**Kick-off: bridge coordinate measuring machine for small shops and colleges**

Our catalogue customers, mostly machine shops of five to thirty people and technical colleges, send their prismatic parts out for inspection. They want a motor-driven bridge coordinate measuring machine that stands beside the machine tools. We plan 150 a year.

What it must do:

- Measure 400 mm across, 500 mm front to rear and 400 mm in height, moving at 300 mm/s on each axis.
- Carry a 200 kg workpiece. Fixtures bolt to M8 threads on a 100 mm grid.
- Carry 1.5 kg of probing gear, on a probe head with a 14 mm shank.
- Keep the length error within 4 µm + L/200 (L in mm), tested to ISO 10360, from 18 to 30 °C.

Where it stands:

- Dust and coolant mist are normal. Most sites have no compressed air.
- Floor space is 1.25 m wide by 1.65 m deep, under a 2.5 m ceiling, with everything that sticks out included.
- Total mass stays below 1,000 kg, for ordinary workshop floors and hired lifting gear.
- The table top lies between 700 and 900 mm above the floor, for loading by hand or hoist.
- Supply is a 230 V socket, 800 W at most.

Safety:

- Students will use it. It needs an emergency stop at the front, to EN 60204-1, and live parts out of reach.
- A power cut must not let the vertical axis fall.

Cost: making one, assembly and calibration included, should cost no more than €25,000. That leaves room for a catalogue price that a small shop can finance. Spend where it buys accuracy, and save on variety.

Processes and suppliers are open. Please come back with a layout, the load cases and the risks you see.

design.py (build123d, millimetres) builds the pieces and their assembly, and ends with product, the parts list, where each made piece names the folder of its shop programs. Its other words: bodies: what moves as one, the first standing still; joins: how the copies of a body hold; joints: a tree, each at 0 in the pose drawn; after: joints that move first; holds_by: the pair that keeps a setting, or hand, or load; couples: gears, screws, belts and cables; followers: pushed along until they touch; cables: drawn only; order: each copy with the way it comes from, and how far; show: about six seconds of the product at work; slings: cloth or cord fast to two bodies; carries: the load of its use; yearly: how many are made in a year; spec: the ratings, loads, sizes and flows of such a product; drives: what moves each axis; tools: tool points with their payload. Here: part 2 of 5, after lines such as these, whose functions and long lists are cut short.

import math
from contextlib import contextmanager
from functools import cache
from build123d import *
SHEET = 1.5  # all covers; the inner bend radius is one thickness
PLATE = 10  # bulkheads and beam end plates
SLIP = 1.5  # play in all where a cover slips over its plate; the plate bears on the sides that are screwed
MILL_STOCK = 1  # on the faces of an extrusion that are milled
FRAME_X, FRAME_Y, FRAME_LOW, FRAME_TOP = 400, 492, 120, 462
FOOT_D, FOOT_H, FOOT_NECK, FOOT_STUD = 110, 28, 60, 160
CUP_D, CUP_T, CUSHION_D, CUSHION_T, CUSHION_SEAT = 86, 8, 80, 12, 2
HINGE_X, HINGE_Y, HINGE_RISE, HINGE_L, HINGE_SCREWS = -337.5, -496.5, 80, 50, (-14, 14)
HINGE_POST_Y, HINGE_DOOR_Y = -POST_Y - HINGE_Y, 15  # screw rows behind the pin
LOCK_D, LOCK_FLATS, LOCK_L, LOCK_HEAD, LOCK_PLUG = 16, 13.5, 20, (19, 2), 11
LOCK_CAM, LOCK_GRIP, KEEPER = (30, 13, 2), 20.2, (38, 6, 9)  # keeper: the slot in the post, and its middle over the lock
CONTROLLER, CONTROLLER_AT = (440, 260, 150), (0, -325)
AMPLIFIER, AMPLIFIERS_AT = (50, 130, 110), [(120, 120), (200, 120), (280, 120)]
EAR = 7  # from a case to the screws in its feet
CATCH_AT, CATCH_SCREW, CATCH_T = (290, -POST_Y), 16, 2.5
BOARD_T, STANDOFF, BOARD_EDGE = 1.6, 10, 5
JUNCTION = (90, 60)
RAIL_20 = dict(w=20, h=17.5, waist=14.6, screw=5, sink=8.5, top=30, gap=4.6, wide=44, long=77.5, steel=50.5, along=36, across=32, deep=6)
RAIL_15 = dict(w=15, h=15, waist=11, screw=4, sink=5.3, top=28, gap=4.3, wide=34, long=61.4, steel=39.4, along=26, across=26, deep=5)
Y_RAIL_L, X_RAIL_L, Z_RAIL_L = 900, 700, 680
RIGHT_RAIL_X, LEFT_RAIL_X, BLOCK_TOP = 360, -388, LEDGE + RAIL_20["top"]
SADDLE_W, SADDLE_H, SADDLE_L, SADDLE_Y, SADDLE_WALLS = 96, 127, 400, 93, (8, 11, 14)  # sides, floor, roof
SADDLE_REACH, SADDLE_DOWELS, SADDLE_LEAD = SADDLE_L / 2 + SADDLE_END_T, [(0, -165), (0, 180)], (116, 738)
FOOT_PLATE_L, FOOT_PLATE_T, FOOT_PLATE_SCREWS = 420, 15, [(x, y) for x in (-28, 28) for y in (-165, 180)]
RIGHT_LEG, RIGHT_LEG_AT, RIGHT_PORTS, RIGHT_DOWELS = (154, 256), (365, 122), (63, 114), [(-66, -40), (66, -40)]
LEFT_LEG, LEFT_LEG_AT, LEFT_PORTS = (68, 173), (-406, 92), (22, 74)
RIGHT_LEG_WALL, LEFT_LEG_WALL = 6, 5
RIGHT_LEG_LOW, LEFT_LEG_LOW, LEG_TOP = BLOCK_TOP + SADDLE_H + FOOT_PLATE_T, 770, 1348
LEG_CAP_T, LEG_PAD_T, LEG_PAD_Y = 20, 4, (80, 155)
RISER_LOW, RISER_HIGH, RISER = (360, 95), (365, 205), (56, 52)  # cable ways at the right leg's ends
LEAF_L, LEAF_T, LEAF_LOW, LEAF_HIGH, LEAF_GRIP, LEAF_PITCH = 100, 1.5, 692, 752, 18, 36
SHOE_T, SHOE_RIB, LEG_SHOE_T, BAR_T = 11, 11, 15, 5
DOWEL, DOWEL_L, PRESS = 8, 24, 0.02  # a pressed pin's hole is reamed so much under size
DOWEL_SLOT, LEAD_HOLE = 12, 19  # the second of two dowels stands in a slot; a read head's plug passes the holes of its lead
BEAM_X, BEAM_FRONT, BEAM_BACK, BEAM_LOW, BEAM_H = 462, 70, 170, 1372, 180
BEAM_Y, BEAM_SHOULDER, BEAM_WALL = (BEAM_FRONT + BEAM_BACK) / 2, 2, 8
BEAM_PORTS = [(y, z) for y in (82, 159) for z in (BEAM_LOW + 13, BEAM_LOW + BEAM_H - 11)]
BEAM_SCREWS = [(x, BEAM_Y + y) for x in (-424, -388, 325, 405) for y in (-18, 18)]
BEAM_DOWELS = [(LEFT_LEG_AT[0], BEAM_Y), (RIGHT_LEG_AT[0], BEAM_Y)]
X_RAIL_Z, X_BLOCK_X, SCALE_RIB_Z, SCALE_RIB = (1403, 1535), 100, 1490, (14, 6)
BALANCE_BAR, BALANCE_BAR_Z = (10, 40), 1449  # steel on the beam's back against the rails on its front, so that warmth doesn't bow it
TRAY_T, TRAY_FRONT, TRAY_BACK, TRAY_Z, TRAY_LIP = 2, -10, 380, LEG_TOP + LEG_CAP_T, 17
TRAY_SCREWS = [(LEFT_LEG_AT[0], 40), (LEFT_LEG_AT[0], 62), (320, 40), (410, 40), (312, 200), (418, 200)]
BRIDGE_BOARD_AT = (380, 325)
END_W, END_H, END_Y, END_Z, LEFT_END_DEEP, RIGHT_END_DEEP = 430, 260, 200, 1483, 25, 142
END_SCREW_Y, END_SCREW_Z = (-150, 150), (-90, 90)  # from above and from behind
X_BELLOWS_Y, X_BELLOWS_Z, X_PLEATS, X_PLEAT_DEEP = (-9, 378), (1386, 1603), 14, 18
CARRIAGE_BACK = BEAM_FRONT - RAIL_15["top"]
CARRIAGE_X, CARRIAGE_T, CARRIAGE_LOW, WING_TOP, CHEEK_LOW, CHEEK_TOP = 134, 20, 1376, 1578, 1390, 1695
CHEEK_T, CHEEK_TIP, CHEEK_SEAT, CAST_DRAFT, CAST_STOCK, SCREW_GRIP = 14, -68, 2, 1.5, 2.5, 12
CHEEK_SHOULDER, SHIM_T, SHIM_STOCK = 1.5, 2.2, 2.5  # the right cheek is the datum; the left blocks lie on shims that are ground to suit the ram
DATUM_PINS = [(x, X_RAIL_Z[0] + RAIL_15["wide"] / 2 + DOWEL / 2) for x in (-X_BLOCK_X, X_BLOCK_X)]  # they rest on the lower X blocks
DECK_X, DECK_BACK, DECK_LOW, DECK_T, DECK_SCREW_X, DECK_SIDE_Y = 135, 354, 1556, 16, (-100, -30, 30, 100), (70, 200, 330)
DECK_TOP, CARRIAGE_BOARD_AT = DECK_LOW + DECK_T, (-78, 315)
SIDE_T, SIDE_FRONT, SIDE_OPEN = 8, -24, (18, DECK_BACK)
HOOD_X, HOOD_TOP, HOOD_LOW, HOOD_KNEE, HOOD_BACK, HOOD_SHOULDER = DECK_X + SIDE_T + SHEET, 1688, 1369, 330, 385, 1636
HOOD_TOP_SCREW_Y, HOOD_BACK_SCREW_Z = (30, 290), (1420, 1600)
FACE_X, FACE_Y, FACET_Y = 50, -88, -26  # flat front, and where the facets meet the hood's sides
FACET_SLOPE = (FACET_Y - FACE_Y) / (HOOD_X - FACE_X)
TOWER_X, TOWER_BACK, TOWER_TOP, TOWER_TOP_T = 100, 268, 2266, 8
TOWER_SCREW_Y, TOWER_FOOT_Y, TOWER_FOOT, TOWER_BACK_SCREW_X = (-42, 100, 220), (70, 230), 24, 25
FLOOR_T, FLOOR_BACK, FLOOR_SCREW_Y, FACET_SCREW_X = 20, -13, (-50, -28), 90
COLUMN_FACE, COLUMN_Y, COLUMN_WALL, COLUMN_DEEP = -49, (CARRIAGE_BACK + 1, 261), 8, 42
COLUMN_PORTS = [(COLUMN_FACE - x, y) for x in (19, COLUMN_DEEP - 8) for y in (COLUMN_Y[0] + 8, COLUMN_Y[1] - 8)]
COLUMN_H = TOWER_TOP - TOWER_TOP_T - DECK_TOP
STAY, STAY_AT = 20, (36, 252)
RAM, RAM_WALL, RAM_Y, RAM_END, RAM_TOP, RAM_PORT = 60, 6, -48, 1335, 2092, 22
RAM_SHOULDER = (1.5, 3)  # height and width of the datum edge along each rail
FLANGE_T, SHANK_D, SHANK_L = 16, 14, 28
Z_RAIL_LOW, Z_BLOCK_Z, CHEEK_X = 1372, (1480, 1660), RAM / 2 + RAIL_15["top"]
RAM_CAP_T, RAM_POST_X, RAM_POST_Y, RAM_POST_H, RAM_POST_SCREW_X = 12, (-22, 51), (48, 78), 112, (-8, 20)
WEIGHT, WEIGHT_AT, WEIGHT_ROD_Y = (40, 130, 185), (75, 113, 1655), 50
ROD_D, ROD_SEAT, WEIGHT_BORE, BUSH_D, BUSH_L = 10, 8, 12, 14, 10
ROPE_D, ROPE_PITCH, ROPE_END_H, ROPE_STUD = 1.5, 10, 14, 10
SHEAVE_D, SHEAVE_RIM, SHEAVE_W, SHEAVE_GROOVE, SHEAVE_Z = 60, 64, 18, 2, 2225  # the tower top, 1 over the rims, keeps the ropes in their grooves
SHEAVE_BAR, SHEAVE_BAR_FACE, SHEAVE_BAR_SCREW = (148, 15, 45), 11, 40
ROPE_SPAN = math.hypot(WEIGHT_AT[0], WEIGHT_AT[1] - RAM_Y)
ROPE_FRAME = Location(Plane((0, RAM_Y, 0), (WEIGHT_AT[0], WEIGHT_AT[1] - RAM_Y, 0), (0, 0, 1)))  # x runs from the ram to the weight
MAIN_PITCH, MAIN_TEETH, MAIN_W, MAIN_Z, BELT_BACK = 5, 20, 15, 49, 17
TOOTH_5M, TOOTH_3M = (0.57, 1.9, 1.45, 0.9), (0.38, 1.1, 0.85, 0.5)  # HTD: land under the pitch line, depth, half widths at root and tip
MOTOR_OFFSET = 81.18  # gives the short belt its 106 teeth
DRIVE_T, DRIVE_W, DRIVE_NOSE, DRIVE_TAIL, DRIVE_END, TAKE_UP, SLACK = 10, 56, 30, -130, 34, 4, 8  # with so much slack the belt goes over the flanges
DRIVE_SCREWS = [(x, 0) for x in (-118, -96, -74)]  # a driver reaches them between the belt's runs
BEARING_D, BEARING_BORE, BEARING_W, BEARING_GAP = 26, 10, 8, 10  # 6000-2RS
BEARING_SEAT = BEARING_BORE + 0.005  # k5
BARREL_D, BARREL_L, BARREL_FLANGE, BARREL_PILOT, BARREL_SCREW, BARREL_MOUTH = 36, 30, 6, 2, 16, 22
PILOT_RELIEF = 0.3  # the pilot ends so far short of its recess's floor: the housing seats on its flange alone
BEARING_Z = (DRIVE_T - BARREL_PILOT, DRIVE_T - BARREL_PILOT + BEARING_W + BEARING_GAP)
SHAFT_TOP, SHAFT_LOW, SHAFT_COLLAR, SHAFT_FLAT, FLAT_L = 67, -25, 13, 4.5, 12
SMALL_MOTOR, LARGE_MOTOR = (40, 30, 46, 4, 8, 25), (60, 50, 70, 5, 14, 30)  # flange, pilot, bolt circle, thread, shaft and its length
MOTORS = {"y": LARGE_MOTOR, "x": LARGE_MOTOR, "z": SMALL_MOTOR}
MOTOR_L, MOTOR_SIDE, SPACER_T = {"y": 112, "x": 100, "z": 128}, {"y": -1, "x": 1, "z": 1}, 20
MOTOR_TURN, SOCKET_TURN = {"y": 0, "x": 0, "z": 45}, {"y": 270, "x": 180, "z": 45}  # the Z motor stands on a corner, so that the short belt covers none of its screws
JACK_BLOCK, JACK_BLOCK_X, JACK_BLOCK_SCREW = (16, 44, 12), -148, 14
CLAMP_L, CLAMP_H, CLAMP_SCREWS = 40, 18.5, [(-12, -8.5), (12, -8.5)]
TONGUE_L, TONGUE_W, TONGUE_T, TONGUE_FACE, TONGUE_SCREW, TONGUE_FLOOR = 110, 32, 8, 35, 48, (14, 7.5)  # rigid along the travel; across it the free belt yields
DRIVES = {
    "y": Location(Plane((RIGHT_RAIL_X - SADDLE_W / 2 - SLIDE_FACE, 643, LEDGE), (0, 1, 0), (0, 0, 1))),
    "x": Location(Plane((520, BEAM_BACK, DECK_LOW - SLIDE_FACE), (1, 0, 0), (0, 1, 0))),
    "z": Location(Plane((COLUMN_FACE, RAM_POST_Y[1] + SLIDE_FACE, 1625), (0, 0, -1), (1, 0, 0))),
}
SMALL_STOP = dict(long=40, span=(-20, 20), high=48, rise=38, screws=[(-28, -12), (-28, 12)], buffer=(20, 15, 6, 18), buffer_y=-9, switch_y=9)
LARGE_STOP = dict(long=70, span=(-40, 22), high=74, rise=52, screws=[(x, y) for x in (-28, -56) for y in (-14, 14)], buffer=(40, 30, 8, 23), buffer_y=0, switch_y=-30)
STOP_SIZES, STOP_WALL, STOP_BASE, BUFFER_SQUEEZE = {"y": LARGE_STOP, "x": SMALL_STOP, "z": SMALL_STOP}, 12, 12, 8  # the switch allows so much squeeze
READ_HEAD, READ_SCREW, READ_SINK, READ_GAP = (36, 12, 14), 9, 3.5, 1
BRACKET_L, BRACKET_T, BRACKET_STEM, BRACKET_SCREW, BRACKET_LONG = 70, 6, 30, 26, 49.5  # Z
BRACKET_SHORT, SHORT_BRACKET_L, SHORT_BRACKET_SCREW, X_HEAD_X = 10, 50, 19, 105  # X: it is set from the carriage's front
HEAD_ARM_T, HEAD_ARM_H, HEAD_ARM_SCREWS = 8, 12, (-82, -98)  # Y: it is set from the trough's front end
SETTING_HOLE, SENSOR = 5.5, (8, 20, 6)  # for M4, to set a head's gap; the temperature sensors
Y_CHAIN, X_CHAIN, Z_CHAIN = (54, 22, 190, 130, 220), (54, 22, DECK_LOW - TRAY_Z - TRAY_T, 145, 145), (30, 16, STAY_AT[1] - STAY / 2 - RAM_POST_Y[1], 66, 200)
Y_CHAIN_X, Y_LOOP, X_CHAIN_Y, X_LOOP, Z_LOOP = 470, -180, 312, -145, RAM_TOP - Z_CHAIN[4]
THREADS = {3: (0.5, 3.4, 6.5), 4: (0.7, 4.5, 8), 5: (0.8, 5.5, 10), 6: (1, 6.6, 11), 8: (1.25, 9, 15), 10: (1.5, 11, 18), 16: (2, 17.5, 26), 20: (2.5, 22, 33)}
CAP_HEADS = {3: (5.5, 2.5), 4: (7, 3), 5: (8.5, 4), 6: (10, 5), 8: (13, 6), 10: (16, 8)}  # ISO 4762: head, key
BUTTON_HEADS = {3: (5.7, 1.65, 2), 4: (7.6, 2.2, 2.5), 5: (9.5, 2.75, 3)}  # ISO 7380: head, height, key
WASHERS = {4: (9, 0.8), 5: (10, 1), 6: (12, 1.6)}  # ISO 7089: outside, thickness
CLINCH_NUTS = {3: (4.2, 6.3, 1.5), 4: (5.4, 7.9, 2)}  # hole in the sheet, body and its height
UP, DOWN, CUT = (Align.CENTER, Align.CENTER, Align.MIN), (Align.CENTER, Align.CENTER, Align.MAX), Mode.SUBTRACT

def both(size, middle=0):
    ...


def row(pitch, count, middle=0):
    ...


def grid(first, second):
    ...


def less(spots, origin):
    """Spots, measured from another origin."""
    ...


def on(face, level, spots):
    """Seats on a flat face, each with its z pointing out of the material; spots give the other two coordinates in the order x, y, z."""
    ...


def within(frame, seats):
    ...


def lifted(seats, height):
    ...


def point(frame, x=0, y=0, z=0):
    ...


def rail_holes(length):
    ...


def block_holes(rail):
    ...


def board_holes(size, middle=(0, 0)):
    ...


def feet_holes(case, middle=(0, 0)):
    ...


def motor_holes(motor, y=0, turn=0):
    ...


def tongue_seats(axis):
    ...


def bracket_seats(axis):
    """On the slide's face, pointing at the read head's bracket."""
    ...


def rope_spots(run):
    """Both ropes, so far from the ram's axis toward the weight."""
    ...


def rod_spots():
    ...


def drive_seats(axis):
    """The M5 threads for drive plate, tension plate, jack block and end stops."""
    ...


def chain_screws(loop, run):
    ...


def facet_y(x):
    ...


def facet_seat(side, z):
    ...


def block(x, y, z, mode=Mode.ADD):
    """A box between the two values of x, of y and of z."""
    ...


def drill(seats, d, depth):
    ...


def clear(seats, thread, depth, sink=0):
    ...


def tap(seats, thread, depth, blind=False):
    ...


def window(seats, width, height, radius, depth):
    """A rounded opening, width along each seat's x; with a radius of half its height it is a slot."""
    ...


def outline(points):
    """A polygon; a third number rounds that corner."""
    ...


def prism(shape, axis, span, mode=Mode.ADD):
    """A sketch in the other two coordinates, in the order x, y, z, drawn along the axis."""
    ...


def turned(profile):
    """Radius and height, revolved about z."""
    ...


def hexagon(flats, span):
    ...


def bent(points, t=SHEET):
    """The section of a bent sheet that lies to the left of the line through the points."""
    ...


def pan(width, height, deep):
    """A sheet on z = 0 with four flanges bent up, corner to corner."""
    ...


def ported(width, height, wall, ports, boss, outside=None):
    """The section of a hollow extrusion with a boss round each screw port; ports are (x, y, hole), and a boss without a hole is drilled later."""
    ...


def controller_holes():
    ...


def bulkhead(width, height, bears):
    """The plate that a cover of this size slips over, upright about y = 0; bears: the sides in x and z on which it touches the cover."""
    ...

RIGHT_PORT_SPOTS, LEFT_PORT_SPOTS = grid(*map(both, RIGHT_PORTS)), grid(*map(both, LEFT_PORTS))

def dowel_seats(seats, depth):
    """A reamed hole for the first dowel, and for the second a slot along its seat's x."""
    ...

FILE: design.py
def make_foot_plate():
    """Origin under the leg's middle."""
    saddle = (RIGHT_LEG_AT[0] - RIGHT_RAIL_X, RIGHT_LEG_AT[1] - SADDLE_Y)
    with BuildPart() as plate:
        with BuildSketch():
            with Locations((0, -saddle[1])):
                RectangleRounded(RIGHT_LEG[0], FOOT_PLATE_L, 3)
        extrude(amount=FOOT_PLATE_T)
        window(on("+z", FOOT_PLATE_T, less([RISER_LOW], RIGHT_LEG_AT)), *RISER, 9, FOOT_PLATE_T)
        clear(on("-z", 0, RIGHT_PORT_SPOTS), 10, FOOT_PLATE_T, 10.2)
        clear(on("+z", FOOT_PLATE_T, less(FOOT_PLATE_SCREWS, saddle)), 8, FOOT_PLATE_T, 8.2)
        dowel_seats(on("+z", FOOT_PLATE_T, RIGHT_DOWELS), FOOT_PLATE_T)
        dowel_seats([seat * Rot(0, 0, 90) for seat in on("-z", 0, less(SADDLE_DOWELS, saddle))], DOWEL_L - SADDLE_WALLS[2] + 1)
    return plate.part


def right_leg_section():
    return ported(*RIGHT_LEG, RIGHT_LEG_WALL, [(*s, 0) for s in RIGHT_PORT_SPOTS + RIGHT_DOWELS], 22)


def make_right_leg():
    high = LEG_TOP - RIGHT_LEG_LOW
    with BuildPart() as leg:
        extrude(right_leg_section(), amount=high)
        for face, level in (("-z", 0), ("+z", high)):
            tap(on(face, level, RIGHT_PORT_SPOTS), 10, 25, blind=True)
            drill(on(face, level, RIGHT_DOWELS), DOWEL - PRESS, DOWEL_L / 2 + 2)
            with Locations(*lifted(on(face, level, RIGHT_DOWELS), -DOWEL_L / 2 - 2)):
                Cone(0, (DOWEL - PRESS) / 2, 0.3 * DOWEL, align=DOWN, mode=CUT)  # the drill's point
    return leg.part


def left_leg_section():
    return ported(*LEFT_LEG, LEFT_LEG_WALL, [(*s, 6.8) for s in LEFT_PORT_SPOTS], 18)


def make_left_leg():
    high = LEG_TOP - LEFT_LEG_LOW
    with BuildPart() as leg:
        extrude(left_leg_section(), amount=high)
        tap(on("-z", 0, LEFT_PORT_SPOTS) + on("+z", high, LEFT_PORT_SPOTS), 8, 22)
    return leg.part


def leg_cap(size, middle):
    """A lid for a leg, with a pad that reaches through the tray to the beam."""
    high, near = LEG_CAP_T + LEG_PAD_T, lambda spots: less([s for s in spots if s[0] * middle[0] > 0], middle)
    with BuildSketch(mode=Mode.PRIVATE) as shape:
        RectangleRounded(*size, 2)
    extrude(shape.sketch, amount=LEG_CAP_T)
    block(both(size[0] / 2), [y - middle[1] for y in LEG_PAD_Y], (LEG_CAP_T, high))
    tap(on("+z", high, near(BEAM_SCREWS)), 10, high)
    drill(on("+z", high, near(BEAM_DOWELS)), DOWEL - PRESS, high)
    tap(on("+z", LEG_CAP_T, near(TRAY_SCREWS)), 4, 10, blind=True)


def make_right_leg_cap():
    with BuildPart() as cap:
        leg_cap(RIGHT_LEG, RIGHT_LEG_AT)
        clear(on("+z", LEG_CAP_T, RIGHT_PORT_SPOTS), 10, LEG_CAP_T, 10.5)
        dowel_seats(on("-z", 0, RIGHT_DOWELS), DOWEL_L / 2 + 2)
        window(on("+z", LEG_CAP_T, less([RISER_HIGH], RIGHT_LEG_AT)), *RISER, 9, LEG_CAP_T)
    return cap.part


def make_left_leg_cap():
    with BuildPart() as cap:
        leg_cap(LEFT_LEG, LEFT_LEG_AT)
        clear(on("+z", LEG_CAP_T, LEFT_PORT_SPOTS), 8, LEG_CAP_T, 9)
    return cap.part


LEAF_ROWS = (LEAF_LOW + LEAF_GRIP / 2, LEAF_HIGH - LEAF_GRIP / 2)


def make_rail_shoe():
    with BuildPart() as shoe:
        block(both(RAIL_20["wide"] / 2), both(LEAF_L / 2), (0, SHOE_T))
        block((0, SHOE_RIB), both(LEAF_L / 2), (SHOE_T, LEAF_LOW + LEAF_GRIP - BLOCK_TOP))
        clear(on("+z", SHOE_T, [(b, a) for a, b in block_holes(RAIL_20)]), 5, SHOE_T)
        tap(on("-x", 0, grid(row(LEAF_PITCH, 3), [LEAF_ROWS[0] - BLOCK_TOP])), 5, SHOE_RIB)
    return shoe.part


def make_leg_shoe():
    """Origin under the leg's middle."""
    rib = LEFT_RAIL_X - LEFT_LEG_AT[0]
    with BuildPart() as shoe:
        with BuildSketch():
            RectangleRounded(*LEFT_LEG, 2)
        extrude(amount=-LEG_SHOE_T)
        block((rib, rib + SHOE_RIB), both(LEAF_L / 2), (LEAF_HIGH - LEAF_GRIP - LEFT_LEG_LOW, -LEG_SHOE_T))
        clear(on("+z", 0, LEFT_PORT_SPOTS), 8, LEG_SHOE_T)
        tap(on("-x", rib, grid(row(LEAF_PITCH, 3), [LEAF_ROWS[1] - LEFT_LEG_LOW])), 5, SHOE_RIB)
    return shoe.part


def make_flexure():
    with BuildPart() as leaf:
        with BuildSketch():
            RectangleRounded(LEAF_L, LEAF_HIGH - LEAF_LOW, 2)
        extrude(amount=LEAF_T)
        clear(on("+z", LEAF_T, grid(row(LEAF_PITCH, 3), both((LEAF_ROWS[1] - LEAF_ROWS[0]) / 2))), 5, LEAF_T)
    return leaf.part


def make_clamp_bar():
    with BuildPart() as bar:
        with BuildSketch():
            RectangleRounded(LEAF_L, LEAF_GRIP, 2)
        extrude(amount=BAR_T)
        clear(on("+z", BAR_T, grid(row(LEAF_PITCH, 3), [0])), 5, BAR_T)
    return bar.part


BEAM_AT = Pos(0, BEAM_Y, BEAM_LOW)


def beam_section():
    """y from the beam's middle, z from its underside. As extruded: the rails' seats, the scale's seat and the underside are milled."""
    front, back = BEAM_FRONT - BEAM_SHOULDER - BEAM_Y, BEAM_BACK - BEAM_Y
    ports = less(BEAM_PORTS, (BEAM_Y, BEAM_LOW))
    with BuildSketch() as room:
        with Locations((0, BEAM_H / 2 + 2)):
            RectangleRounded(back * 2 - 2 * BEAM_WALL, BEAM_H - 2 * BEAM_WALL, 2)
        with Locations(*ports):
            RectangleRounded(16, 16, 2.5, mode=CUT)
    with BuildSketch() as shape:
        Polygon((front, -MILL_STOCK), (back, -MILL_STOCK), (back, BEAM_H), (front, BEAM_H), align=None)
        with Locations((front, SCALE_RIB_Z - BEAM_LOW - MILL_STOCK)):
            Rectangle(SCALE_RIB[0], SCALE_RIB[1] + MILL_STOCK, align=(Align.MAX, Align.MIN))
        add(room.faces().sort_by(SortBy.AREA)[-1], mode=CUT)
        with Locations(*ports):
            Circle(2.5, mode=CUT)
    return shape.sketch


def make_beam():
    here, front = BEAM_AT.inverse(), BEAM_FRONT - BEAM_Y
    floor, roof, half = BEAM_WALL + 2, BEAM_WALL - 2, RAIL_15["w"] / 2
    rib, scale_seat = front - BEAM_SHOULDER, SCALE_RIB_Z - BEAM_LOW
    with BuildPart() as beam:
        prism(beam_section(), "x", both(BEAM_X))
        block(both(BEAM_X), both(BEAM_H), (-MILL_STOCK, 0), CUT)  # seat on the leg caps
        block(both(BEAM_X), (rib - SCALE_RIB[0], rib), (scale_seat - MILL_STOCK, scale_seat), CUT)
        for z in ((0, X_RAIL_Z[0] + half - BEAM_LOW), (X_RAIL_Z[1] - half - 0.5 - BEAM_LOW, BEAM_H)):  # the lower rail bears on its shoulder
            block(both(BEAM_X), (front - BEAM_SHOULDER, front), z, CUT)
        tap(within(here, on("-y", BEAM_FRONT, grid(rail_holes(X_RAIL_L), X_RAIL_Z))), 4, BEAM_WALL, blind=True)
        tap(within(here, drive_seats("x")), 5, BEAM_WALL + BEAM_SHOULDER)
        tap(within(here, on("+y", BEAM_BACK, grid(rail_holes(X_RAIL_L), [BALANCE_BAR_Z]))), 5, BEAM_WALL)
        tap(within(here, on("-x", -BEAM_X, BEAM_PORTS) + on("+x", BEAM_X, BEAM_PORTS)), 6, 18)
        clear(on("-z", 0, less(BEAM_SCREWS, (0, BEAM_Y))), 10, floor)
        drill(on("+z", BEAM_H, less(BEAM_SCREWS, (0, BEAM_Y))), THREADS[10][2], roof)  # for screw and driver
        drill(on("-z", 0, less(BEAM_DOWELS, (0, BEAM_Y))), DOWEL, floor)
    return beam.part


def make_balance_bar():
    thick, high = BALANCE_BAR
    with BuildPart() as bar:
        block(both(X_RAIL_L / 2), (0, thick), both(high / 2))
        clear(on("+y", thick, grid(rail_holes(X_RAIL_L), [0])), 5, thick)
    return bar.part


def make_beam_tray():
    top, front = lambda spots: on("+z", TRAY_T, spots), LEG_PAD_Y[1] - LEG_PAD_Y[0]
    with BuildPart() as tray:
        prism(bent([(TRAY_FRONT, TRAY_LIP), (TRAY_FRONT, 0), (TRAY_BACK, 0), (TRAY_BACK, TRAY_LIP)], TRAY_T), "x", both(BEAM_X - 0.5))
        for size, middle in ((LEFT_LEG, LEFT_LEG_AT), (RIGHT_LEG, RIGHT_LEG_AT)):
            window(top([(middle[0], sum(LEG_PAD_Y) / 2)]), size[0] + 3, front + 3, 1, TRAY_T)
        window(top([RISER_HIGH]), *RISER, 9, TRAY_T)
        clear(top(TRAY_SCREWS + grid(chain_screws(X_LOOP, X_CHAIN[3]), [X_CHAIN_Y])), 4, TRAY_T)
        drill(top(board_holes(JUNCTION, BRIDGE_BOARD_AT)), CLINCH_NUTS[3][0], TRAY_T)
    return tray.part


def make_beam_end_plate():
    """Its x lies along the machine's y, from the front."""
    face = lambda spots: on("+y", PLATE / 2, less(spots, (END_Y, END_Z)))
    with BuildPart() as plate:
        bulkhead(END_W, END_H, (1, 1))
        window(face([(BEAM_BACK + 91, END_Z - 6)]), 186, 170, 8, PLATE)  # drive plate, belt and motor cable
        window(face([(BEAM_Y, BEAM_LOW + BEAM_H / 2)]), 56, 116, 8, PLATE)
        clear(face(BEAM_PORTS), 6, PLATE)
        tap(on("+z", END_H / 2 - SHEET, grid(END_SCREW_Y, [0])) + on("+x", END_W / 2 - SHEET, grid([0], END_SCREW_Z)), 4, 10, blind=True)
    return plate.part


def beam_cover(deep, up):
    """up: the way along y in which its top lies."""
    rim = [deep - PLATE / 2]
    with BuildPart() as cover:
        pan(END_W, END_H, deep)
        clear(on("+y" if up > 0 else "-y", up * END_H / 2, grid(END_SCREW_Y, rim)) + on("+x", END_W / 2, grid(END_SCREW_Z, rim)), 4, SHEET)
    return cover.part


def make_left_beam_cover():
    return beam_cover(LEFT_END_DEEP, 1)


def make_right_beam_cover():
    return beam_cover(RIGHT_END_DEEP, -1)


# Carriage

CARRIAGE_AT = Pos(0, CARRIAGE_BACK, CARRIAGE_LOW) * Rot(90, 0, 0)
X_BLOCK_SCREWS = [(x + a, z + b) for x in both(X_BLOCK_X) for z in X_RAIL_Z for a, b in block_holes(RAIL_15)]
Z_BLOCK_SCREWS = [(RAM_Y + b, z + a) for z in Z_BLOCK_Z for a, b in block_holes(RAIL_15)]
FLOOR_SCREW_X = CHEEK_X + CHEEK_T / 2 + 1
Z_BLOCK_BACK = CARRIAGE_BACK - RAM_Y - RAIL_15["wide"] / 2  # from the carriage's back


def carriage_casting():
    """As it leaves the sand. The back lies toward z = 0, the cheeks rise along z, y runs up the machine."""
    wing, top, low, tip = WING_TOP - CARRIAGE_LOW, CHEEK_TOP - CARRIAGE_LOW, CHEEK_LOW - CARRIAGE_LOW, CARRIAGE_BACK - CHEEK_TIP
    lean, web, s = math.tan(math.radians(CAST_DRAFT)) * (tip - CARRIAGE_T), CHEEK_X + CHEEK_T + 10, CAST_STOCK
    with BuildPart() as casting:
        half = [(CARRIAGE_X, -s, 3), (CARRIAGE_X, wing, 6), (web, wing, 8), (web, top + 8, 8)]
        extrude(Plane.XY.offset(-s) * outline(half + [(-x, *rest) for x, *rest in half[::-1]]), amount=CARRIAGE_T + s, dir=(0, 0, 1), taper=CAST_DRAFT)
        with BuildSketch(Plane.XY.offset(CARRIAGE_T)):
            with Locations(*[(side * (CHEEK_X + (CHEEK_T - s) / 2), (top + low - s / 2) / 2) for side in (-1, 1)]):
                RectangleRounded(CHEEK_T + s + 2 * lean, top - low + s / 2 + 2 * lean, 5)
        extrude(amount=tip - CARRIAGE_T, taper=CAST_DRAFT)
        roots = casting.faces().filter_by(Plane.XY).group_by(Axis.Z)[1][0].inner_wires()
        fillet([edge for wire in roots for edge in wire.edges()], 4)
    return casting.part


def make_carriage():
    here, tip, low = CARRIAGE_AT.inverse(), CARRIAGE_BACK - CHEEK_TIP, CHEEK_LOW - CARRIAGE_LOW
    seat, far = CARRIAGE_BACK - CHEEK_SEAT, CHEEK_TOP - CARRIAGE_LOW + 20
    with BuildPart() as carriage:
        add(carriage_casting())
        block(both(CARRIAGE_X + 1), (-10, far), (-10, 0), CUT)  # seat of the X blocks
        block(both(CARRIAGE_X + 1), (-10, 0), (0, CARRIAGE_T), CUT)  # where the gate was
        block((-CHEEK_X - SHIM_T, CHEEK_X - CHEEK_SHOULDER), (0, far), (seat, tip), CUT)  # seats of the shims and of the Z read head's bracket
        block((0, CHEEK_X), (0, far), (Z_BLOCK_BACK, tip), CUT)  # seat and shoulder of the right Z blocks
        block(both(CHEEK_X + 2 * CHEEK_T), (0, low), (seat, tip), CUT)  # seats of the floor blocks
        front = CARRIAGE_BACK - CARRIAGE_T
        clear(within(here, on("-y", front, X_BLOCK_SCREWS)), 4, CARRIAGE_T, CARRIAGE_T - SCREW_GRIP)
        clear(within(here, on("-y", front, grid(DECK_SCREW_X, [DECK_LOW + DECK_T / 2]))), 6, CARRIAGE_T, 6)
        drill(within(here, on("-y", front, [(0, 1625)])), LEAD_HOLE, CARRIAGE_T)  # Z read head's lead
        drill(within(here, on("-y", front, DATUM_PINS)), DOWEL - PRESS, CARRIAGE_T)
        for face, side in (("-x", -1), ("+x", 1)):
            clear(within(here, on(face, side * (CHEEK_X + SCREW_GRIP + 6), Z_BLOCK_SCREWS)), 4, SCREW_GRIP + 6, 6)
        drill(within(here, bracket_seats("x")), SETTING_HOLE, CARRIAGE_T)
        tap(within(here, bracket_seats("z")), 4, CHEEK_T + 6)
        drill(within(here, lifted(bracket_seats("z"), 2 * CHEEK_X + CHEEK_T + 4)), 9, CHEEK_T + 4)  # for the driver
        tap(within(here, on("-z", CHEEK_LOW, grid(both(FLOOR_SCREW_X), FLOOR_SCREW_Y))), 5, 12, blind=True)
    return carriage.part


def make_guide_shim():
    with BuildPart() as shim:
        with BuildSketch():
            RectangleRounded(RAIL_15["steel"], RAIL_15["wide"] + 2, 2)
        extrude(amount=SHIM_T)
        clear(on("+z", SHIM_T, block_holes(RAIL_15)), 4, SHIM_T)
    return shim.part


DECK_AT = Pos(0, CARRIAGE_BACK, DECK_LOW)
TOWER_FOOT_SCREWS = grid(both(TOWER_X + TOWER_FOOT - 9), TOWER_FOOT_Y)


def make_deck():
    here = DECK_AT.inverse()
    top, under = lambda spots: within(here, on("+z", DECK_TOP, spots)), lambda spots: within(here, on("-z", DECK_LOW, spots))
    with BuildPart() as deck:
        block(both(DECK_X), (0, DECK_BACK - CARRIAGE_BACK), (0, DECK_T))
        window(top([(65, X_CHAIN_Y)]), 70, 48, 9, DECK_T)  # cables from the chain
        window(top([(15, 130)]), 80, 110, 9, DECK_T)
        window(top([(50, CARRIAGE_BACK + 9)]), 24, 12, 6, DECK_T)  # X read head's lead and plug
        drill(top(rod_spots()), ROD_D + 0.2, ROD_SEAT + 1)
        clear(under(COLUMN_PORTS + [STAY_AT]), 6, DECK_T, 7)
        clear(top(grid(chain_screws(X_LOOP, X_CHAIN[4]), [X_CHAIN_Y])), 4, DECK_T)
        tap(top(TOWER_FOOT_SCREWS), 4, DECK_T)
        tap(top(board_holes(JUNCTION, CARRIAGE_BOARD_AT)), 3, 8, blind=True)
        tap(within(here, tongue_seats("x")), 5, DECK_T)
        middle = DECK_LOW + DECK_T / 2
        tap(within(here, on("-y", CARRIAGE_BACK, grid(DECK_SCREW_X, [middle]))), 6, 15, blind=True)
        tap(within(here, on("-x", -DECK_X, grid(DECK_SIDE_Y, [middle])) + on("+x", DECK_X, grid(DECK_SIDE_Y, [middle]))), 5, 10, blind=True)
    return deck.part


def column_section():
    """Origin on the web's face, in the machine's x and y."""
    (front, back), w, d = COLUMN_Y, COLUMN_WALL, COLUMN_DEEP
    flange = lambda y, s: [(-d, y, 2), (-d, y + s * 2 * w, 3), (-w, y + s * 2 * w, 4)]
    with BuildSketch() as shape:
        add(outline([(0, back), *flange(back, -1), *flange(front, 1)[::-1], (0, front)]))
        with Locations(*less(COLUMN_PORTS, (COLUMN_FACE, 0))):
            Circle(2.5, mode=CUT)
    return shape.sketch


COLUMN_AT = Pos(COLUMN_FACE, 0, DECK_TOP)


def make_column():
    here, ports, drive = COLUMN_AT.inverse(), less(COLUMN_PORTS, (COLUMN_FACE, 0)), DRIVES["z"].position
    with BuildPart() as column:
        extrude(column_section(), amount=COLUMN_H)
        window(on("+x", 0, [(drive.Y + 34.5, drive.Z - DECK_TOP)]), 90, 157, 9, COLUMN_WALL + 1)  # the short belt runs in here
        tap(within(here, drive_seats("z")), 5, 11, blind=True)
        tap(on("-z", 0, ports) + on("+z", COLUMN_H, ports), 6, 20)
    return column.part


def make_tower_stay():
    with BuildPart() as stay:
        Box(STAY, STAY, COLUMN_H, align=UP)
        tap(on("-z", 0, [(0, 0)]) + on("+z", COLUMN_H, [(0, 0)]), 6, 20, blind=True)
        clear(on("+y", STAY / 2, grid([0], chain_screws(Z_LOOP - DECK_TOP, Z_CHAIN[3]))), 4, STAY)
    return stay.part


def make_carriage_side():
    """In the machine's y, and z from the deck's underside."""
    top, back, low, (near, far) = HOOD_TOP - SHEET - DECK_LOW, HOOD_BACK - SHEET, CHEEK_LOW + 1 - DECK_LOW, SIDE_OPEN
    shape = outline([(SIDE_FRONT, low), (near, low), (near, 0, 5), (far, 0, 5), (far, low), (back, low), (back, HOOD_SHOULDER - 1 - DECK_LOW, 5), (HOOD_KNEE - 1, top, 5), (SIDE_FRONT, top)])
    with BuildPart() as side:
        prism(shape, "x", both(SIDE_T / 2))
        clear(on("+x", SIDE_T / 2, grid(DECK_SIDE_Y, [DECK_T / 2])), 5, SIDE_T)
        tap(on("+z", top, grid([0], HOOD_TOP_SCREW_Y)), 4, 10, blind=True)
        tap(on("+y", back, grid([0], [z - DECK_LOW for z in HOOD_BACK_SCREW_Z])), 4, 10, blind=True)
    return side.part


def make_hood():
    """In the machine's x and y, z from its top."""
    notch, screw = TOWER_X + 0.5, DECK_X + SIDE_T / 2
    with BuildPart() as hood:
        prism(bent([(HOOD_BACK, HOOD_LOW - HOOD_TOP), (HOOD_BACK, HOOD_SHOULDER - HOOD_TOP), (HOOD_KNEE, 0), (FACE_Y, 0)]), "x", both(HOOD_X))
        half = [(HOOD_X, FACE_Y), (HOOD_X, FACET_Y), (notch, facet_y(notch)), (notch, TOWER_BACK + 0.5)]
        prism(outline(half + [(-x, y) for x, y in half[::-1]]), "z", (-SHEET, 0), CUT)
        clear(on("+z", 0, grid(both(screw), HOOD_TOP_SCREW_Y)), 4, SHEET)
        clear(on("+y", HOOD_BACK, grid(both(screw), [z - HOOD_TOP for z in HOOD_BACK_SCREW_Z])), 4, SHEET)
    return hood.part


def make_front_cover():
    """In the machine's x and y, z from its lower edge."""
    section = lambda x, lip: bent([*([(-x, lip)] if lip else []), (-x, facet_y(x)), (-FACE_X, FACE_Y), (FACE_X, FACE_Y), (x, facet_y(x)), *([(x, lip)] if lip else [])])
    shoulder, inner, top = HOOD_TOP - HOOD_LOW, TOWER_X - SHEET, TOWER_TOP - HOOD_LOW
    with BuildPart() as cover:
        prism(section(HOOD_X, X_BELLOWS_Y[0] - 2), "z", (0, shoulder - SHEET))
        prism(section(inner - 3, None), "z", (shoulder - SHEET, shoulder + 1))  # relief under the tower's corners
        prism(section(inner, TOWER_SCREW_Y[0] + 10), "z", (shoulder + 1, top))
        for face, side in (("-x", -1), ("+x", 1)):
            clear(on(face, side * inner, [(TOWER_SCREW_Y[0], top - TOWER_TOP_T / 2)]), 4, SHEET)
            clear([facet_seat(side, CHEEK_LOW - FLOOR_T / 2 - HOOD_LOW)], 4, SHEET)
    return cover.part


def tower_side():
    """The right one, in the machine's x and y, z from the deck."""
    high, step, front = TOWER_TOP - DECK_TOP, HOOD_TOP - DECK_TOP, facet_y(TOWER_X) + 1.5
    with BuildPart() as side:
        prism(bent([(TOWER_X, front), (TOWER_X, TOWER_BACK), (0.3, TOWER_BACK)]), "z", (step - SHEET - 12, high))
        block(both(5, TOWER_X), (front, CARRIAGE_BACK + 3), (0, step), CUT)
        prism(bent([(TOWER_X - SHEET, step), (TOWER_X - SHEET, 0), (TOWER_X + TOWER_FOOT, 0)]), "y", (CARRIAGE_BACK + 3, TOWER_BACK - 6))
        clear(on("+z", SHEET, TOWER_FOOT_SCREWS[2:]), 4, SHEET)
        clear(on("+x", TOWER_X, grid(TOWER_SCREW_Y, [high - TOWER_TOP_T / 2])), 4, SHEET)
        clear(on("+y", TOWER_BACK, [(TOWER_BACK_SCREW_X, high - TOWER_TOP_T / 2)]), 4, SHEET)
    return side.part


def make_right_tower_side():
    return tower_side()


def make_left_tower_side():
    with BuildPart() as side:
        mirror(tower_side(), Plane.YZ)
    return side.part


SHEAVE_BAR_AT = ROPE_FRAME * Pos(ROPE_SPAN / 2, SHEAVE_BAR_FACE + SHEAVE_BAR[1] / 2, TOWER_TOP - TOWER_TOP_T)
SHEAVE_BAR_SCREWS = [point(SHEAVE_BAR_AT, x)[:2] for x in both(SHEAVE_BAR_SCREW)]
SHEAVES = [ROPE_FRAME * Pos(x, 0, SHEAVE_Z) * Rot(-90, 0, 0) for x in (SHEAVE_D / 2, ROPE_SPAN - SHEAVE_D / 2)]  # z points at the bar


def make_tower_top():
    """In the machine's x and y."""
    play = SLIP / 3
    inner, inset, step = TOWER_X - SHEET, (SHEET + play) * math.hypot(1, FACET_SLOPE), TOWER_SCREW_Y[0] + 11
    half = [(FACE_X - 0.6, FACE_Y + SHEET + play, 3), (inner - SHEET, facet_y(inner - SHEET) + inset, 3), (inner - SHEET, step), (inner, step), (inner, TOWER_BACK - SHEET, 3)]
    middle = TOWER_TOP_T / 2
    with BuildPart() as top:
        prism(outline(half + [(-x, *rest) for x, *rest in half[::-1]]), "z", (0, TOWER_TOP_T))
        for face, side in (("-x", -1), ("+x", 1)):
            tap(on(face, side * (inner - SHEET), [(TOWER_SCREW_Y[0], middle)]) + on(face, side * inner, grid(TOWER_SCREW_Y[1:], [middle])), 4, 10, blind=True)
        tap(on("+y", TOWER_BACK - SHEET, grid(both(TOWER_BACK_SCREW_X), [middle])), 4, 10, blind=True)
        clear(on("+z", TOWER_TOP_T, COLUMN_PORTS + [STAY_AT] + rod_spots()), 6, TOWER_TOP_T)
        clear(on("+z", TOWER_TOP_T, SHEAVE_BAR_SCREWS), 5, TOWER_TOP_T)
    return top.part


def make_floor_block():
    """The right one, in the machine's x and y about its middle plane; the left one is turned over."""
    inset, outer = SHEET * math.hypot(1, FACET_SLOPE), HOOD_X - SHEET - 0.5
    with BuildPart() as floor:
        prism(outline([(CHEEK_X - 2, FLOOR_BACK), (CHEEK_X - 2, facet_y(CHEEK_X - 2) + inset), (outer, facet_y(outer) + inset, 3), (outer, FLOOR_BACK)]), "z", both(FLOOR_T / 2))
        clear(on("+z", FLOOR_T / 2, grid([FLOOR_SCREW_X], FLOOR_SCREW_Y)), 5, FLOOR_T)
        tap(lifted([facet_seat(1, 0)], -SHEET), 4, 10, blind=True)
    return floor.part


def make_counterweight():
    high, rods = WEIGHT[2], less(rod_spots(), WEIGHT_AT)
    with BuildPart() as weight:
        Box(*WEIGHT, align=UP)
        drill(on("+z", high, rods), WEIGHT_BORE, high)
        drill(on("+z", high, rods) + on("-z", 0, rods), BUSH_D, BUSH_L + 1)  # H7
        tap(on("+z", high, less(rope_spots(ROPE_SPAN), WEIGHT_AT)), 5, ROPE_STUD + 2, blind=True)
    return weight.part


def make_sheave_bar():
    with BuildPart() as bar:
        Box(*SHEAVE_BAR, align=DOWN)
        tap(on("+z", 0, grid(both(SHEAVE_BAR_SCREW), [0])), 5, 12, blind=True)
        tap(within(SHEAVE_BAR_AT.inverse(), [sheave * on("-z", SHEAVE_BAR_FACE, [(0, 0)])[0] for sheave in SHEAVES]), 6, SHEAVE_BAR[1])
    return bar.part

def make_sheave():
    """The bore is M7 for a 6000 bearing."""
    bore, rim, root, w, seat = BEARING_D / 2 - 0.005, SHEAVE_RIM / 2, (SHEAVE_D - ROPE_D) / 2, SHEAVE_W / 2, -BEARING_W / 2
    grooves = [p for middle in both(ROPE_PITCH / 2) for low, high in [both(SHEAVE_GROOVE / 2, middle)] for p in ((rim, low), (root, low), (root, high), (rim, high))]
    with BuildPart() as sheave:
        turned([(BARREL_MOUTH / 2, -w), (rim, -w), *grooves, (rim, w - 0.5), (rim - 0.5, w), (bore + 0.5, w), (bore, w - 0.5), (bore, seat), (BARREL_MOUTH / 2, seat)])
    return sheave.part


def make_sheave_axle():
    """A bush, its seat a little shorter than the bearing, so that its screw clamps the inner ring."""
    bore, seat, collar, half = THREADS[6][1] / 2, BEARING_BORE / 2 - 0.005, SHAFT_COLLAR / 2, BEARING_W / 2
    with BuildPart() as axle:
        turned([(bore, 0.3 - half), (seat - 0.5, 0.3 - half), (seat, 0.8 - half), (seat, half), (collar, half), (collar, SHEAVE_BAR_FACE), (bore, SHEAVE_BAR_FACE)])
    return axle.part


# Ram

RAM_PORTS = grid(both(RAM_PORT), both(RAM_PORT))
Z_RAIL_MIDDLE = Z_RAIL_LOW + Z_RAIL_L / 2


def ram_section():
    """As extruded: the back and, from the rails' shoulders on, both sides stand proud, and are milled in one set-up."""
    r, out, edge = RAM / 2, RAM / 2 + RAM_SHOULDER[0], -RAIL_15["w"] / 2 - RAM_SHOULDER[1]
    half = [(r, -r, 2), (r, edge), (out, edge), (out, r + MILL_STOCK)]
    return ported(RAM, RAM, RAM_WALL, [(*s, 4.2) for s in RAM_PORTS], 13, outline(half + [(-x, *rest) for x, *rest in half[::-1]]))


def make_ram():
    low = RAM_END + FLANGE_T
    with BuildPart() as ram:
        extrude(ram_section(), amount=RAM_TOP - low)
        block(both(RAM), (RAM / 2, RAM), (0, RAM_TOP - low), CUT)  # seat of the scale
        tap(on("-z", 0, RAM_PORTS) + on("+z", RAM_TOP - low, RAM_PORTS), 5, 16)
        for face, side in (("-x", -1), ("+x", 1)):
            block((side * RAM / 2, side * RAM), (-RAIL_15["w"] / 2, RAM), (0, RAM_TOP - low), CUT)  # seat of the rail
            tap(on(face, side * RAM / 2, [(0, Z_RAIL_MIDDLE - low + z) for z in rail_holes(Z_RAIL_L)]), 4, RAM_WALL)
        drill(on("+y", RAM / 2, [(0, RAM_TOP - low - 22)]), 14, RAM_WALL)  # leads of probe and temperature sensor
    return ram.part


def make_probe_flange():
    with BuildPart() as flange:
        with BuildSketch():
            RectangleRounded(RAM, RAM, 2)
        extrude(amount=FLANGE_T)
        drill(on("+z", FLANGE_T, [(0, 0)]), SHANK_D, FLANGE_T)  # shank of the probe head
        clear(on("-z", 0, RAM_PORTS), 5, FLANGE_T, 6)
        tap(on("+y", RAM / 2, [(0, FLANGE_T / 2)]), 5, RAM / 2)
    return flange.part


RAM_POST_SCREWS = grid(RAM_POST_SCREW_X, [sum(RAM_POST_Y) / 2])
PROBE_LEAD_AT = (STAY_AT[0], 25)


def make_ram_cap():
    """Origin on the ram's axis."""
    back, right = RAM_POST_Y[1] - RAM_Y, RAM_POST_X[1]
    with BuildPart() as cap:
        prism(outline([(-RAM / 2, -RAM / 2, 2), (RAM / 2, -RAM / 2, 2), (RAM / 2, RAM / 2, 12), (right, 55, 12), (right, back, 2), (-RAM / 2, back, 2)]), "z", (0, RAM_CAP_T))
        clear(on("+z", RAM_CAP_T, RAM_PORTS + less(RAM_POST_SCREWS, (0, RAM_Y))), 5, RAM_CAP_T, 5.5)
        drill(on("+z", RAM_CAP_T, less([PROBE_LEAD_AT], (0, RAM_Y))), 11, RAM_CAP_T)
        tap(on("+z", RAM_CAP_T, less(rope_spots(0), (0, RAM_Y))), 5, RAM_CAP_T)
    return cap.part


RAM_POST_AT = Pos(0, RAM_POST_Y[1], RAM_TOP)


def make_ram_post():
    here, (left, right), deep = RAM_POST_AT.inverse(), RAM_POST_X, RAM_POST_Y[1] - RAM_POST_Y[0]
    with BuildPart() as post:
        prism(outline([(left, 0), (left, -RAM_POST_H), (12, -RAM_POST_H), (12, -38, 12), (right, -38), (right, 0)]), "y", (-deep, 0))
        tap(within(here, on("+z", RAM_TOP, RAM_POST_SCREWS)), 5, 13, blind=True)
        tap(within(here, tongue_seats("z")), 5, 12, blind=True)
        clear(within(here, on("-y", RAM_POST_Y[0], grid([STAY_AT[0]], chain_screws(Z_LOOP, Z_CHAIN[4])))), 4, deep)
    return post.part


# Drives

BARREL_SCREWS = grid(both(BARREL_SCREW), both(BARREL_SCREW))


def barrel_seat():
    top = lambda spots: on("+z", DRIVE_T, spots)
    drill(top([(0, 0)]), BARREL_D, BARREL_PILOT)
    drill(top([(0, 0)]), BARREL_MOUTH, DRIVE_T)  # the rim holds the lower bearing's outer ring
    tap(top(BARREL_SCREWS), 4, DRIVE_T)


def drive_plate(axis, mouth):
    motor, side = MOTORS[axis], MOTOR_SIDE[axis]
    top, w, y = lambda spots: on("+z", DRIVE_T, spots), DRIVE_W / 2, side * MOTOR_OFFSET
    end = y + side * DRIVE_END
    with BuildPart() as plate:
        prism(outline([(DRIVE_TAIL, -side * w, 3), (DRIVE_NOSE + 2, -side * w, 6), (DRIVE_NOSE + 2, end, 6), (-DRIVE_NOSE - 2, end, 6), (-DRIVE_NOSE - 2, side * w, 9), (DRIVE_TAIL, side * w, 3)]), "z", (0, DRIVE_T))
        barrel_seat()
        clear(top(DRIVE_SCREWS), 5, DRIVE_T)
        window(top([(0, y)]), mouth, mouth + TAKE_UP, mouth / 2, DRIVE_T)
        slot = THREADS[motor[3]][1]
        window(top(motor_holes(motor, y, MOTOR_TURN[axis])), slot, slot + TAKE_UP, slot / 2, DRIVE_T)
    return plate.part


def make_drive_plate():
    return drive_plate("z", SMALL_MOTOR[1] + 0.2)


def make_y_drive_plate():
    return drive_plate("y", 30)


def make_x_drive_plate():
    return drive_plate("x", 30)


def make_motor_spacer():
    with BuildPart() as spacer:
        with BuildSketch():
            RectangleRounded(LARGE_MOTOR[0] + 2, LARGE_MOTOR[0] + 2, 4)
        extrude(amount=SPACER_T)
        drill(on("+z", SPACER_T, [(0, 0)]), LARGE_MOTOR[1] + 0.2, SPACER_T)
        clear(on("+z", SPACER_T, motor_holes(LARGE_MOTOR)), 5, SPACER_T)
    return spacer.part


def make_tension_plate():
    w = DRIVE_W / 2
    with BuildPart() as plate:
        prism(outline([(DRIVE_TAIL, -w, 3), (DRIVE_NOSE, -w, 6), (DRIVE_NOSE, w, 6), (DRIVE_TAIL, w, 3)]), "z", (0, DRIVE_T))
        barrel_seat()
        window(on("+z", DRIVE_T, less(DRIVE_SCREWS, ((TAKE_UP - SLACK) / 2, 0))), 5.5 + SLACK + TAKE_UP, 5.5, 2.75, DRIVE_T)
    return plate.part


def make_jack_block():
    long, _, high = JACK_BLOCK
    with BuildPart() as jack:
        Box(*JACK_BLOCK, align=UP)
        clear(on("+z", high, grid([0], both(JACK_BLOCK_SCREW))), 5, high)
        tap(on("+x", long / 2, [(0, DRIVE_T / 2)]), 5, long)
    return jack.part


def make_bearing_housing():
    """Origin on the floor of the plate's recess; the bore is K7 for two 6000 bearings."""
    bore, r, flange, deep = BEARING_D / 2 - 0.005, BARREL_D / 2, BARREL_PILOT + BARREL_FLANGE, 2 * BEARING_W + BEARING_GAP + 0.05
    pilot, rim, end = r - 0.025, DRIVE_W / 2, PILOT_RELIEF
    with BuildPart() as barrel:
        turned([(bore, end + 0.5), (bore + 0.5, end), (pilot - 0.5, end), (pilot, end + 0.5), (pilot, BARREL_PILOT), (rim - 0.5, BARREL_PILOT), (rim, BARREL_PILOT + 0.5), (rim, flange - 0.5), (rim - 0.5, flange),
                (r, flange), (r, BARREL_L - 1), (r - 1, BARREL_L), (BARREL_MOUTH / 2, BARREL_L), (BARREL_MOUTH / 2, deep), (bore, deep)])
        clear(on("+z", flange, BARREL_SCREWS), 4, BARREL_FLANGE)
    return barrel.part


def shaft(low):
    """Bearing seats on both sides of a collar, and a flat for each pulley's set screw."""
    seat, hub, collar = BEARING_SEAT / 2, BEARING_BORE / 2 - 0.01, SHAFT_COLLAR / 2
    under, over = BEARING_Z[0] - 2, BEARING_Z[1] + BEARING_W + 2
    lower = [(hub - 0.5, low), (hub, low + 0.5), (hub, under), (seat, under)] if low < under else [(seat - 0.5, low), (seat, low + 0.5)]
    with BuildPart() as spindle:
        turned([(0, low), *lower, (seat, BEARING_Z[0] + BEARING_W), (collar, BEARING_Z[0] + BEARING_W), (collar, BEARING_Z[1]), (seat, BEARING_Z[1]), (seat, over), (hub, over),
                (hub, SHAFT_TOP - 0.5), (hub - 0.5, SHAFT_TOP), (0, SHAFT_TOP)])
        for span in [(SHAFT_TOP - FLAT_L, SHAFT_TOP)] + [(low, low + FLAT_L)] * (low < under):
            block((SHAFT_FLAT, collar), both(collar), span, CUT)
    return spindle.part


def make_drive_shaft():
    return shaft(SHAFT_LOW)


def make_return_shaft():
    return shaft(BEARING_Z[0] - 2)


def make_belt_clamp():
    land, depth, root, _ = TOOTH_5M
    face, low = MAIN_PITCH * MAIN_TEETH / math.tau - land - BELT_BACK, TONGUE_FLOOR[1] - TONGUE_W / 2
    with BuildPart() as clamp:
        block(both(CLAMP_L / 2), (-TONGUE_FLOOR[0], round(face, 2)), (low, low + CLAMP_H))
        for x in row(MAIN_PITCH, CLAMP_L // MAIN_PITCH):
            block(both(root + 0.15, x), (round(face - depth - 0.2, 2), 0), (low, low + CLAMP_H), CUT)  # HTD 5M teeth
        clear(on("+z", low + CLAMP_H, CLAMP_SCREWS), 4, CLAMP_H)
    return clamp.part


def make_tongue():
    """From the slide to the belt's back, with a floor for the clamp."""
    half, nose, neck, low = TONGUE_L / 2, CLAMP_L / 2, TONGUE_FACE - TONGUE_T, -TONGUE_W / 2
    with BuildPart() as tongue:
        prism(outline([(-nose, 0), (nose, 0), (nose, neck, 8.5), (half, neck), (half, TONGUE_FACE), (-half, TONGUE_FACE), (-half, neck), (-nose, neck, 8.5)]), "z", both(TONGUE_W / 2))
        block(both(nose), (-TONGUE_FLOOR[0], 0), (low, low + TONGUE_FLOOR[1]))
        tap(on("-z", low, CLAMP_SCREWS), 4, TONGUE_FLOOR[1])
        clear(on("-y", neck, grid(both(TONGUE_SCREW), [0])), 5, TONGUE_T)
    return tongue.part


def stop_block(stop):
    long, high, rise = stop["long"], stop["high"], stop["rise"]
    with BuildPart() as angle:
        prism(outline([(0, 0), (0, high), (-STOP_WALL, high), (-STOP_WALL, STOP_BASE, 8.5), (-long, STOP_BASE), (-long, 0)]), "y", stop["span"])
        clear(on("+z", STOP_BASE, stop["screws"]), 5, STOP_BASE)
        tap(on("+x", 0, [(stop["buffer_y"], rise)]), stop["buffer"][2], STOP_WALL)
        tap(on("+x", 0, [(stop["switch_y"], rise)]), 8, STOP_WALL)
    return angle.part


def make_stop_block():
    return stop_block(SMALL_STOP)


def make_y_stop_block():
    return stop_block(LARGE_STOP)


def make_long_head_bracket():
    half, stem, t = BRACKET_L / 2, BRACKET_STEM / 2, BRACKET_T
    with BuildPart() as bracket:
        prism(outline([(-half, 0), (half, 0), (half, t), (stem, t, 3.5), (stem, BRACKET_LONG), (-stem, BRACKET_LONG), (-stem, t, 3.5), (-half, t)]), "y", both(READ_HEAD[1] / 2))
        drill(on("+z", t, grid(both(BRACKET_SCREW), [0])), 5.2, t)  # wide, to set the head's gap
        tap(on("+z", BRACKET_LONG, grid(both(READ_SCREW), [0])), 3, 10, blind=True)
    return bracket.part


def make_short_head_bracket():
    with BuildPart() as bracket:
        Box(SHORT_BRACKET_L, READ_HEAD[1], BRACKET_SHORT, align=UP)
        tap(on("+z", BRACKET_SHORT, grid(both(SHORT_BRACKET_SCREW), [0])), 4, BRACKET_SHORT)
        tap(on("+z", BRACKET_SHORT, grid(both(READ_SCREW), [0])), 3, BRACKET_SHORT)
    return bracket.part


def make_y_head_arm():
    """It reaches from the saddle's end over the belt to the scale on the granite."""
    t, pad, w, tail = HEAD_ARM_T / 2, BRACKET_STEM / 2, READ_HEAD[1] / 2, HEAD_ARM_SCREWS[1] - 6
    with BuildPart() as arm:
        prism(outline([(-t, tail), (t, tail), (t, -w, 4.5), (pad, -w), (pad, w - 1), (-pad, w - 1), (-pad, -w), (-t, -w, 4.5)]), "z", (-HEAD_ARM_H, 0))
        drill(on("-x", -t, grid(HEAD_ARM_SCREWS, [-HEAD_ARM_H / 2])), SETTING_HOLE, HEAD_ARM_T)
        tap(on("+z", 0, grid(both(READ_SCREW), [0])), 3, HEAD_ARM_H)
    return arm.part


# Bought: standard parts


def key_socket(level, key, depth):
    with BuildSketch(mode=Mode.PRIVATE) as shape:
        RegularPolygon(key / 2, 6, major_radius=False)
    prism(shape.sketch, "z", (level - depth, level), CUT)


def shank(d, length, top=0):
    """The profile of a screw from its tip up to the top of its thread."""
    return [(0, -length), (d / 2 - 0.1 * d, -length), (d / 2, 0.1 * d - length), (d / 2, top)]


def make_cap_screw(d, length):
    head, key = CAP_HEADS[d]
    with BuildPart() as screw:
        turned(shank(d, length) + [(head / 2, 0), (head / 2, 0.9 * d), (head / 2 - 0.1 * d, d), (0, d)])
        key_socket(d, key, 0.55 * d)
    return screw.part


def make_button_screw(d, length):
    head, high, key = BUTTON_HEADS[d]
    with BuildPart() as screw:
        turned(shank(d, length) + [(head / 2, 0), (head / 2, 0.15 * high), (0.4 * head, high, 0.5 * high), (0, high)])
        key_socket(high, key, 0.55 * high)
    return screw.part


def make_set_screw(d, length):
    with BuildPart() as screw:
        turned(shank(d, length) + [(0, 0)])
        key_socket(0, d / 2, 0.4 * length)
    return screw.part


def make_anti_tilt_bolt():
    with BuildPart() as bolt:
        turned(shank(20, 60) + [(0, 0)])
        hexagon(30, (0, 12.5))
    return bolt.part


def make_nut(d, flats, high):
    with BuildPart() as nut:
        hexagon(flats, (0, high))
        drill(on("+z", high, [(0, 0)]), d, high)
    return nut.part


def make_washer(d):
    return ring(d + 0.3, WASHERS[d][0], (0, WASHERS[d][1]))


def make_clinch_nut(d):
    hole, body, high = CLINCH_NUTS[d]
    with BuildPart() as nut:
        turned([(d / 2, -0.9), (hole / 2, -0.9), (hole / 2, 0), (body / 2, 0), (body / 2, high), (d / 2, high)])
    return nut.part


def make_pin(d, length):
    with BuildPart() as pin:
        Cylinder(d / 2, length, align=UP)
        chamfer(pin.edges().filter_by(GeomType.CIRCLE), 0.1 * d)
    return pin.part


def make_standoff():
    with BuildPart() as standoff:
        hexagon(5.5, (0, STANDOFF))
        turned(shank(3, 6) + [(0, 0)])
        drill(on("+z", STANDOFF, [(0, 0)]), 3, 6)
    return standoff.part


def ring(inside, outside, span):
    with BuildPart() as band:
        turned([(inside / 2, span[0]), (outside / 2, span[0]), (outside / 2, span[1]), (inside / 2, span[1])])
    return band.part


def make_inner_ring():
    return ring(BEARING_BORE, 15.1, (0, BEARING_W))


def make_outer_ring():
    return ring(15.7, BEARING_D, (0, BEARING_W))


# Bought: stand and electrics


def make_levelling_foot():
    r = FOOT_D / 2
    with BuildPart() as foot:
        turned([(0, 0), (r, 0, 3), (r, FOOT_H, 8), (19, FOOT_H + 4), (15, FOOT_NECK), (10, FOOT_NECK), (10, FOOT_STUD - 2), (8, FOOT_STUD), (0, FOOT_STUD)])
    return foot.part


def make_cushion():
    with BuildPart() as cushion:
        Cylinder(CUSHION_D / 2, CUSHION_T, align=UP)
    return cushion.part


LEAF_SCREWS = {"post": grid([HINGE_POST_Y], HINGE_SCREWS), "door": grid([HINGE_DOOR_Y], HINGE_SCREWS)}


def make_hinge_fixed_leaf():
    with BuildPart() as leaf:
        block((-2.5, -1), (0, HINGE_POST_Y + 9), both(HINGE_L / 2))
        Cylinder(3, HINGE_L)
        Cylinder(3.2, 16.2, mode=CUT)
        Cylinder(1.5, HINGE_L)
        clear(on("+x", -1, LEAF_SCREWS["post"]), 4, 1.5)
    return leaf.part


def make_hinge_moving_leaf():
    with BuildPart() as leaf:
        block((0, 2.5), (3.2, HINGE_DOOR_Y + 7), both(HINGE_L / 2))
        block((0, 2.5), (0, 3.2), both(8))
        Cylinder(3, 16)
        Cylinder(1.55, 16, mode=CUT)
        drill(on("+x", 2.5, LEAF_SCREWS["door"]), 3, 2.5)
    return leaf.part


def make_door_catch():
    reach = CATCH_AT[1] + FRAME_Y
    with BuildPart() as catch:
        block(both(CATCH_SCREW + 6), both(6), (0, CATCH_T))
        block(both(11), (-6, 30), (0, 17))
        with Locations(*on("-y", -6, [(0, 11)])):
            Cylinder(4.5, reach - 6, align=UP)
        clear(on("+z", CATCH_T, grid(both(CATCH_SCREW), [0])), 3, CATCH_T)
    return catch.part


def make_lock_barrel():
    with BuildPart() as barrel:
        Cylinder(LOCK_D / 2, LOCK_L, align=DOWN)
        block(both(LOCK_D), both(LOCK_FLATS / 2), both(LOCK_L), Mode.INTERSECT)
        turned([(0, 0), (LOCK_HEAD[0] / 2, 0), (LOCK_HEAD[0] / 2, LOCK_HEAD[1], 1), (0, LOCK_HEAD[1])])
        drill(on("+z", LOCK_HEAD[1], [(0, 0)]), LOCK_PLUG + 0.1, LOCK_L + LOCK_HEAD[1])
    return barrel.part


def make_lock_plug():
    """With its cam, which points along x when locked."""
    (reach, wide, thick), top = LOCK_CAM, LOCK_HEAD[1]
    with BuildPart() as plug:
        turned([(0, top), (LOCK_PLUG / 2, top), (LOCK_PLUG / 2, -LOCK_GRIP), (0, -LOCK_GRIP)])
        block(both(1.15), both(3.4), (top - 16.5, top), CUT)  # keyway
        prism(outline([(-wide / 2, -wide / 2, 6), (reach, -wide / 2, 3), (reach, wide / 2, 3), (-wide / 2, wide / 2, 6)]), "z", (-LOCK_GRIP - thick, -LOCK_GRIP))
        hexagon(7, (-LOCK_GRIP - thick - 3.5, -LOCK_GRIP - thick))
    return plug.part


def make_weld_stud():  # ISO 13918
    with BuildPart() as stud:
        turned([(0, 0), (2.75, 0), (2.75, 1), (1.8, 1), (1.8, 2), (2, 2), (2, 15.6), (1.6, 16), (0, 16)])
    return stud.part


def case(size, holes):
    """A unit that is screwed down by its feet, with louvres in both sides."""
    with BuildPart() as unit:
        Box(*size, align=UP)
        fillet(unit.edges().filter_by(Axis.Z), 2)
        for x, y in holes:
            block(both(EAR + 2, x), both(EAR + 2, y), (0, 2))
        clear(on("+z", 2, holes), 4, 2)
        for face, side in (("-x", -1), ("+x", 1)):
            window(on(face, side * size[0] / 2, grid(row(10, int(size[1] / 20)), [size[2] / 2])), size[2] / 2, 3, 1.5, 1)
    return unit.part


def make_controller():
    return case(CONTROLLER, less(controller_holes(), CONTROLLER_AT))


def make_amplifier():
    return case(AMPLIFIER, feet_holes(AMPLIFIER))
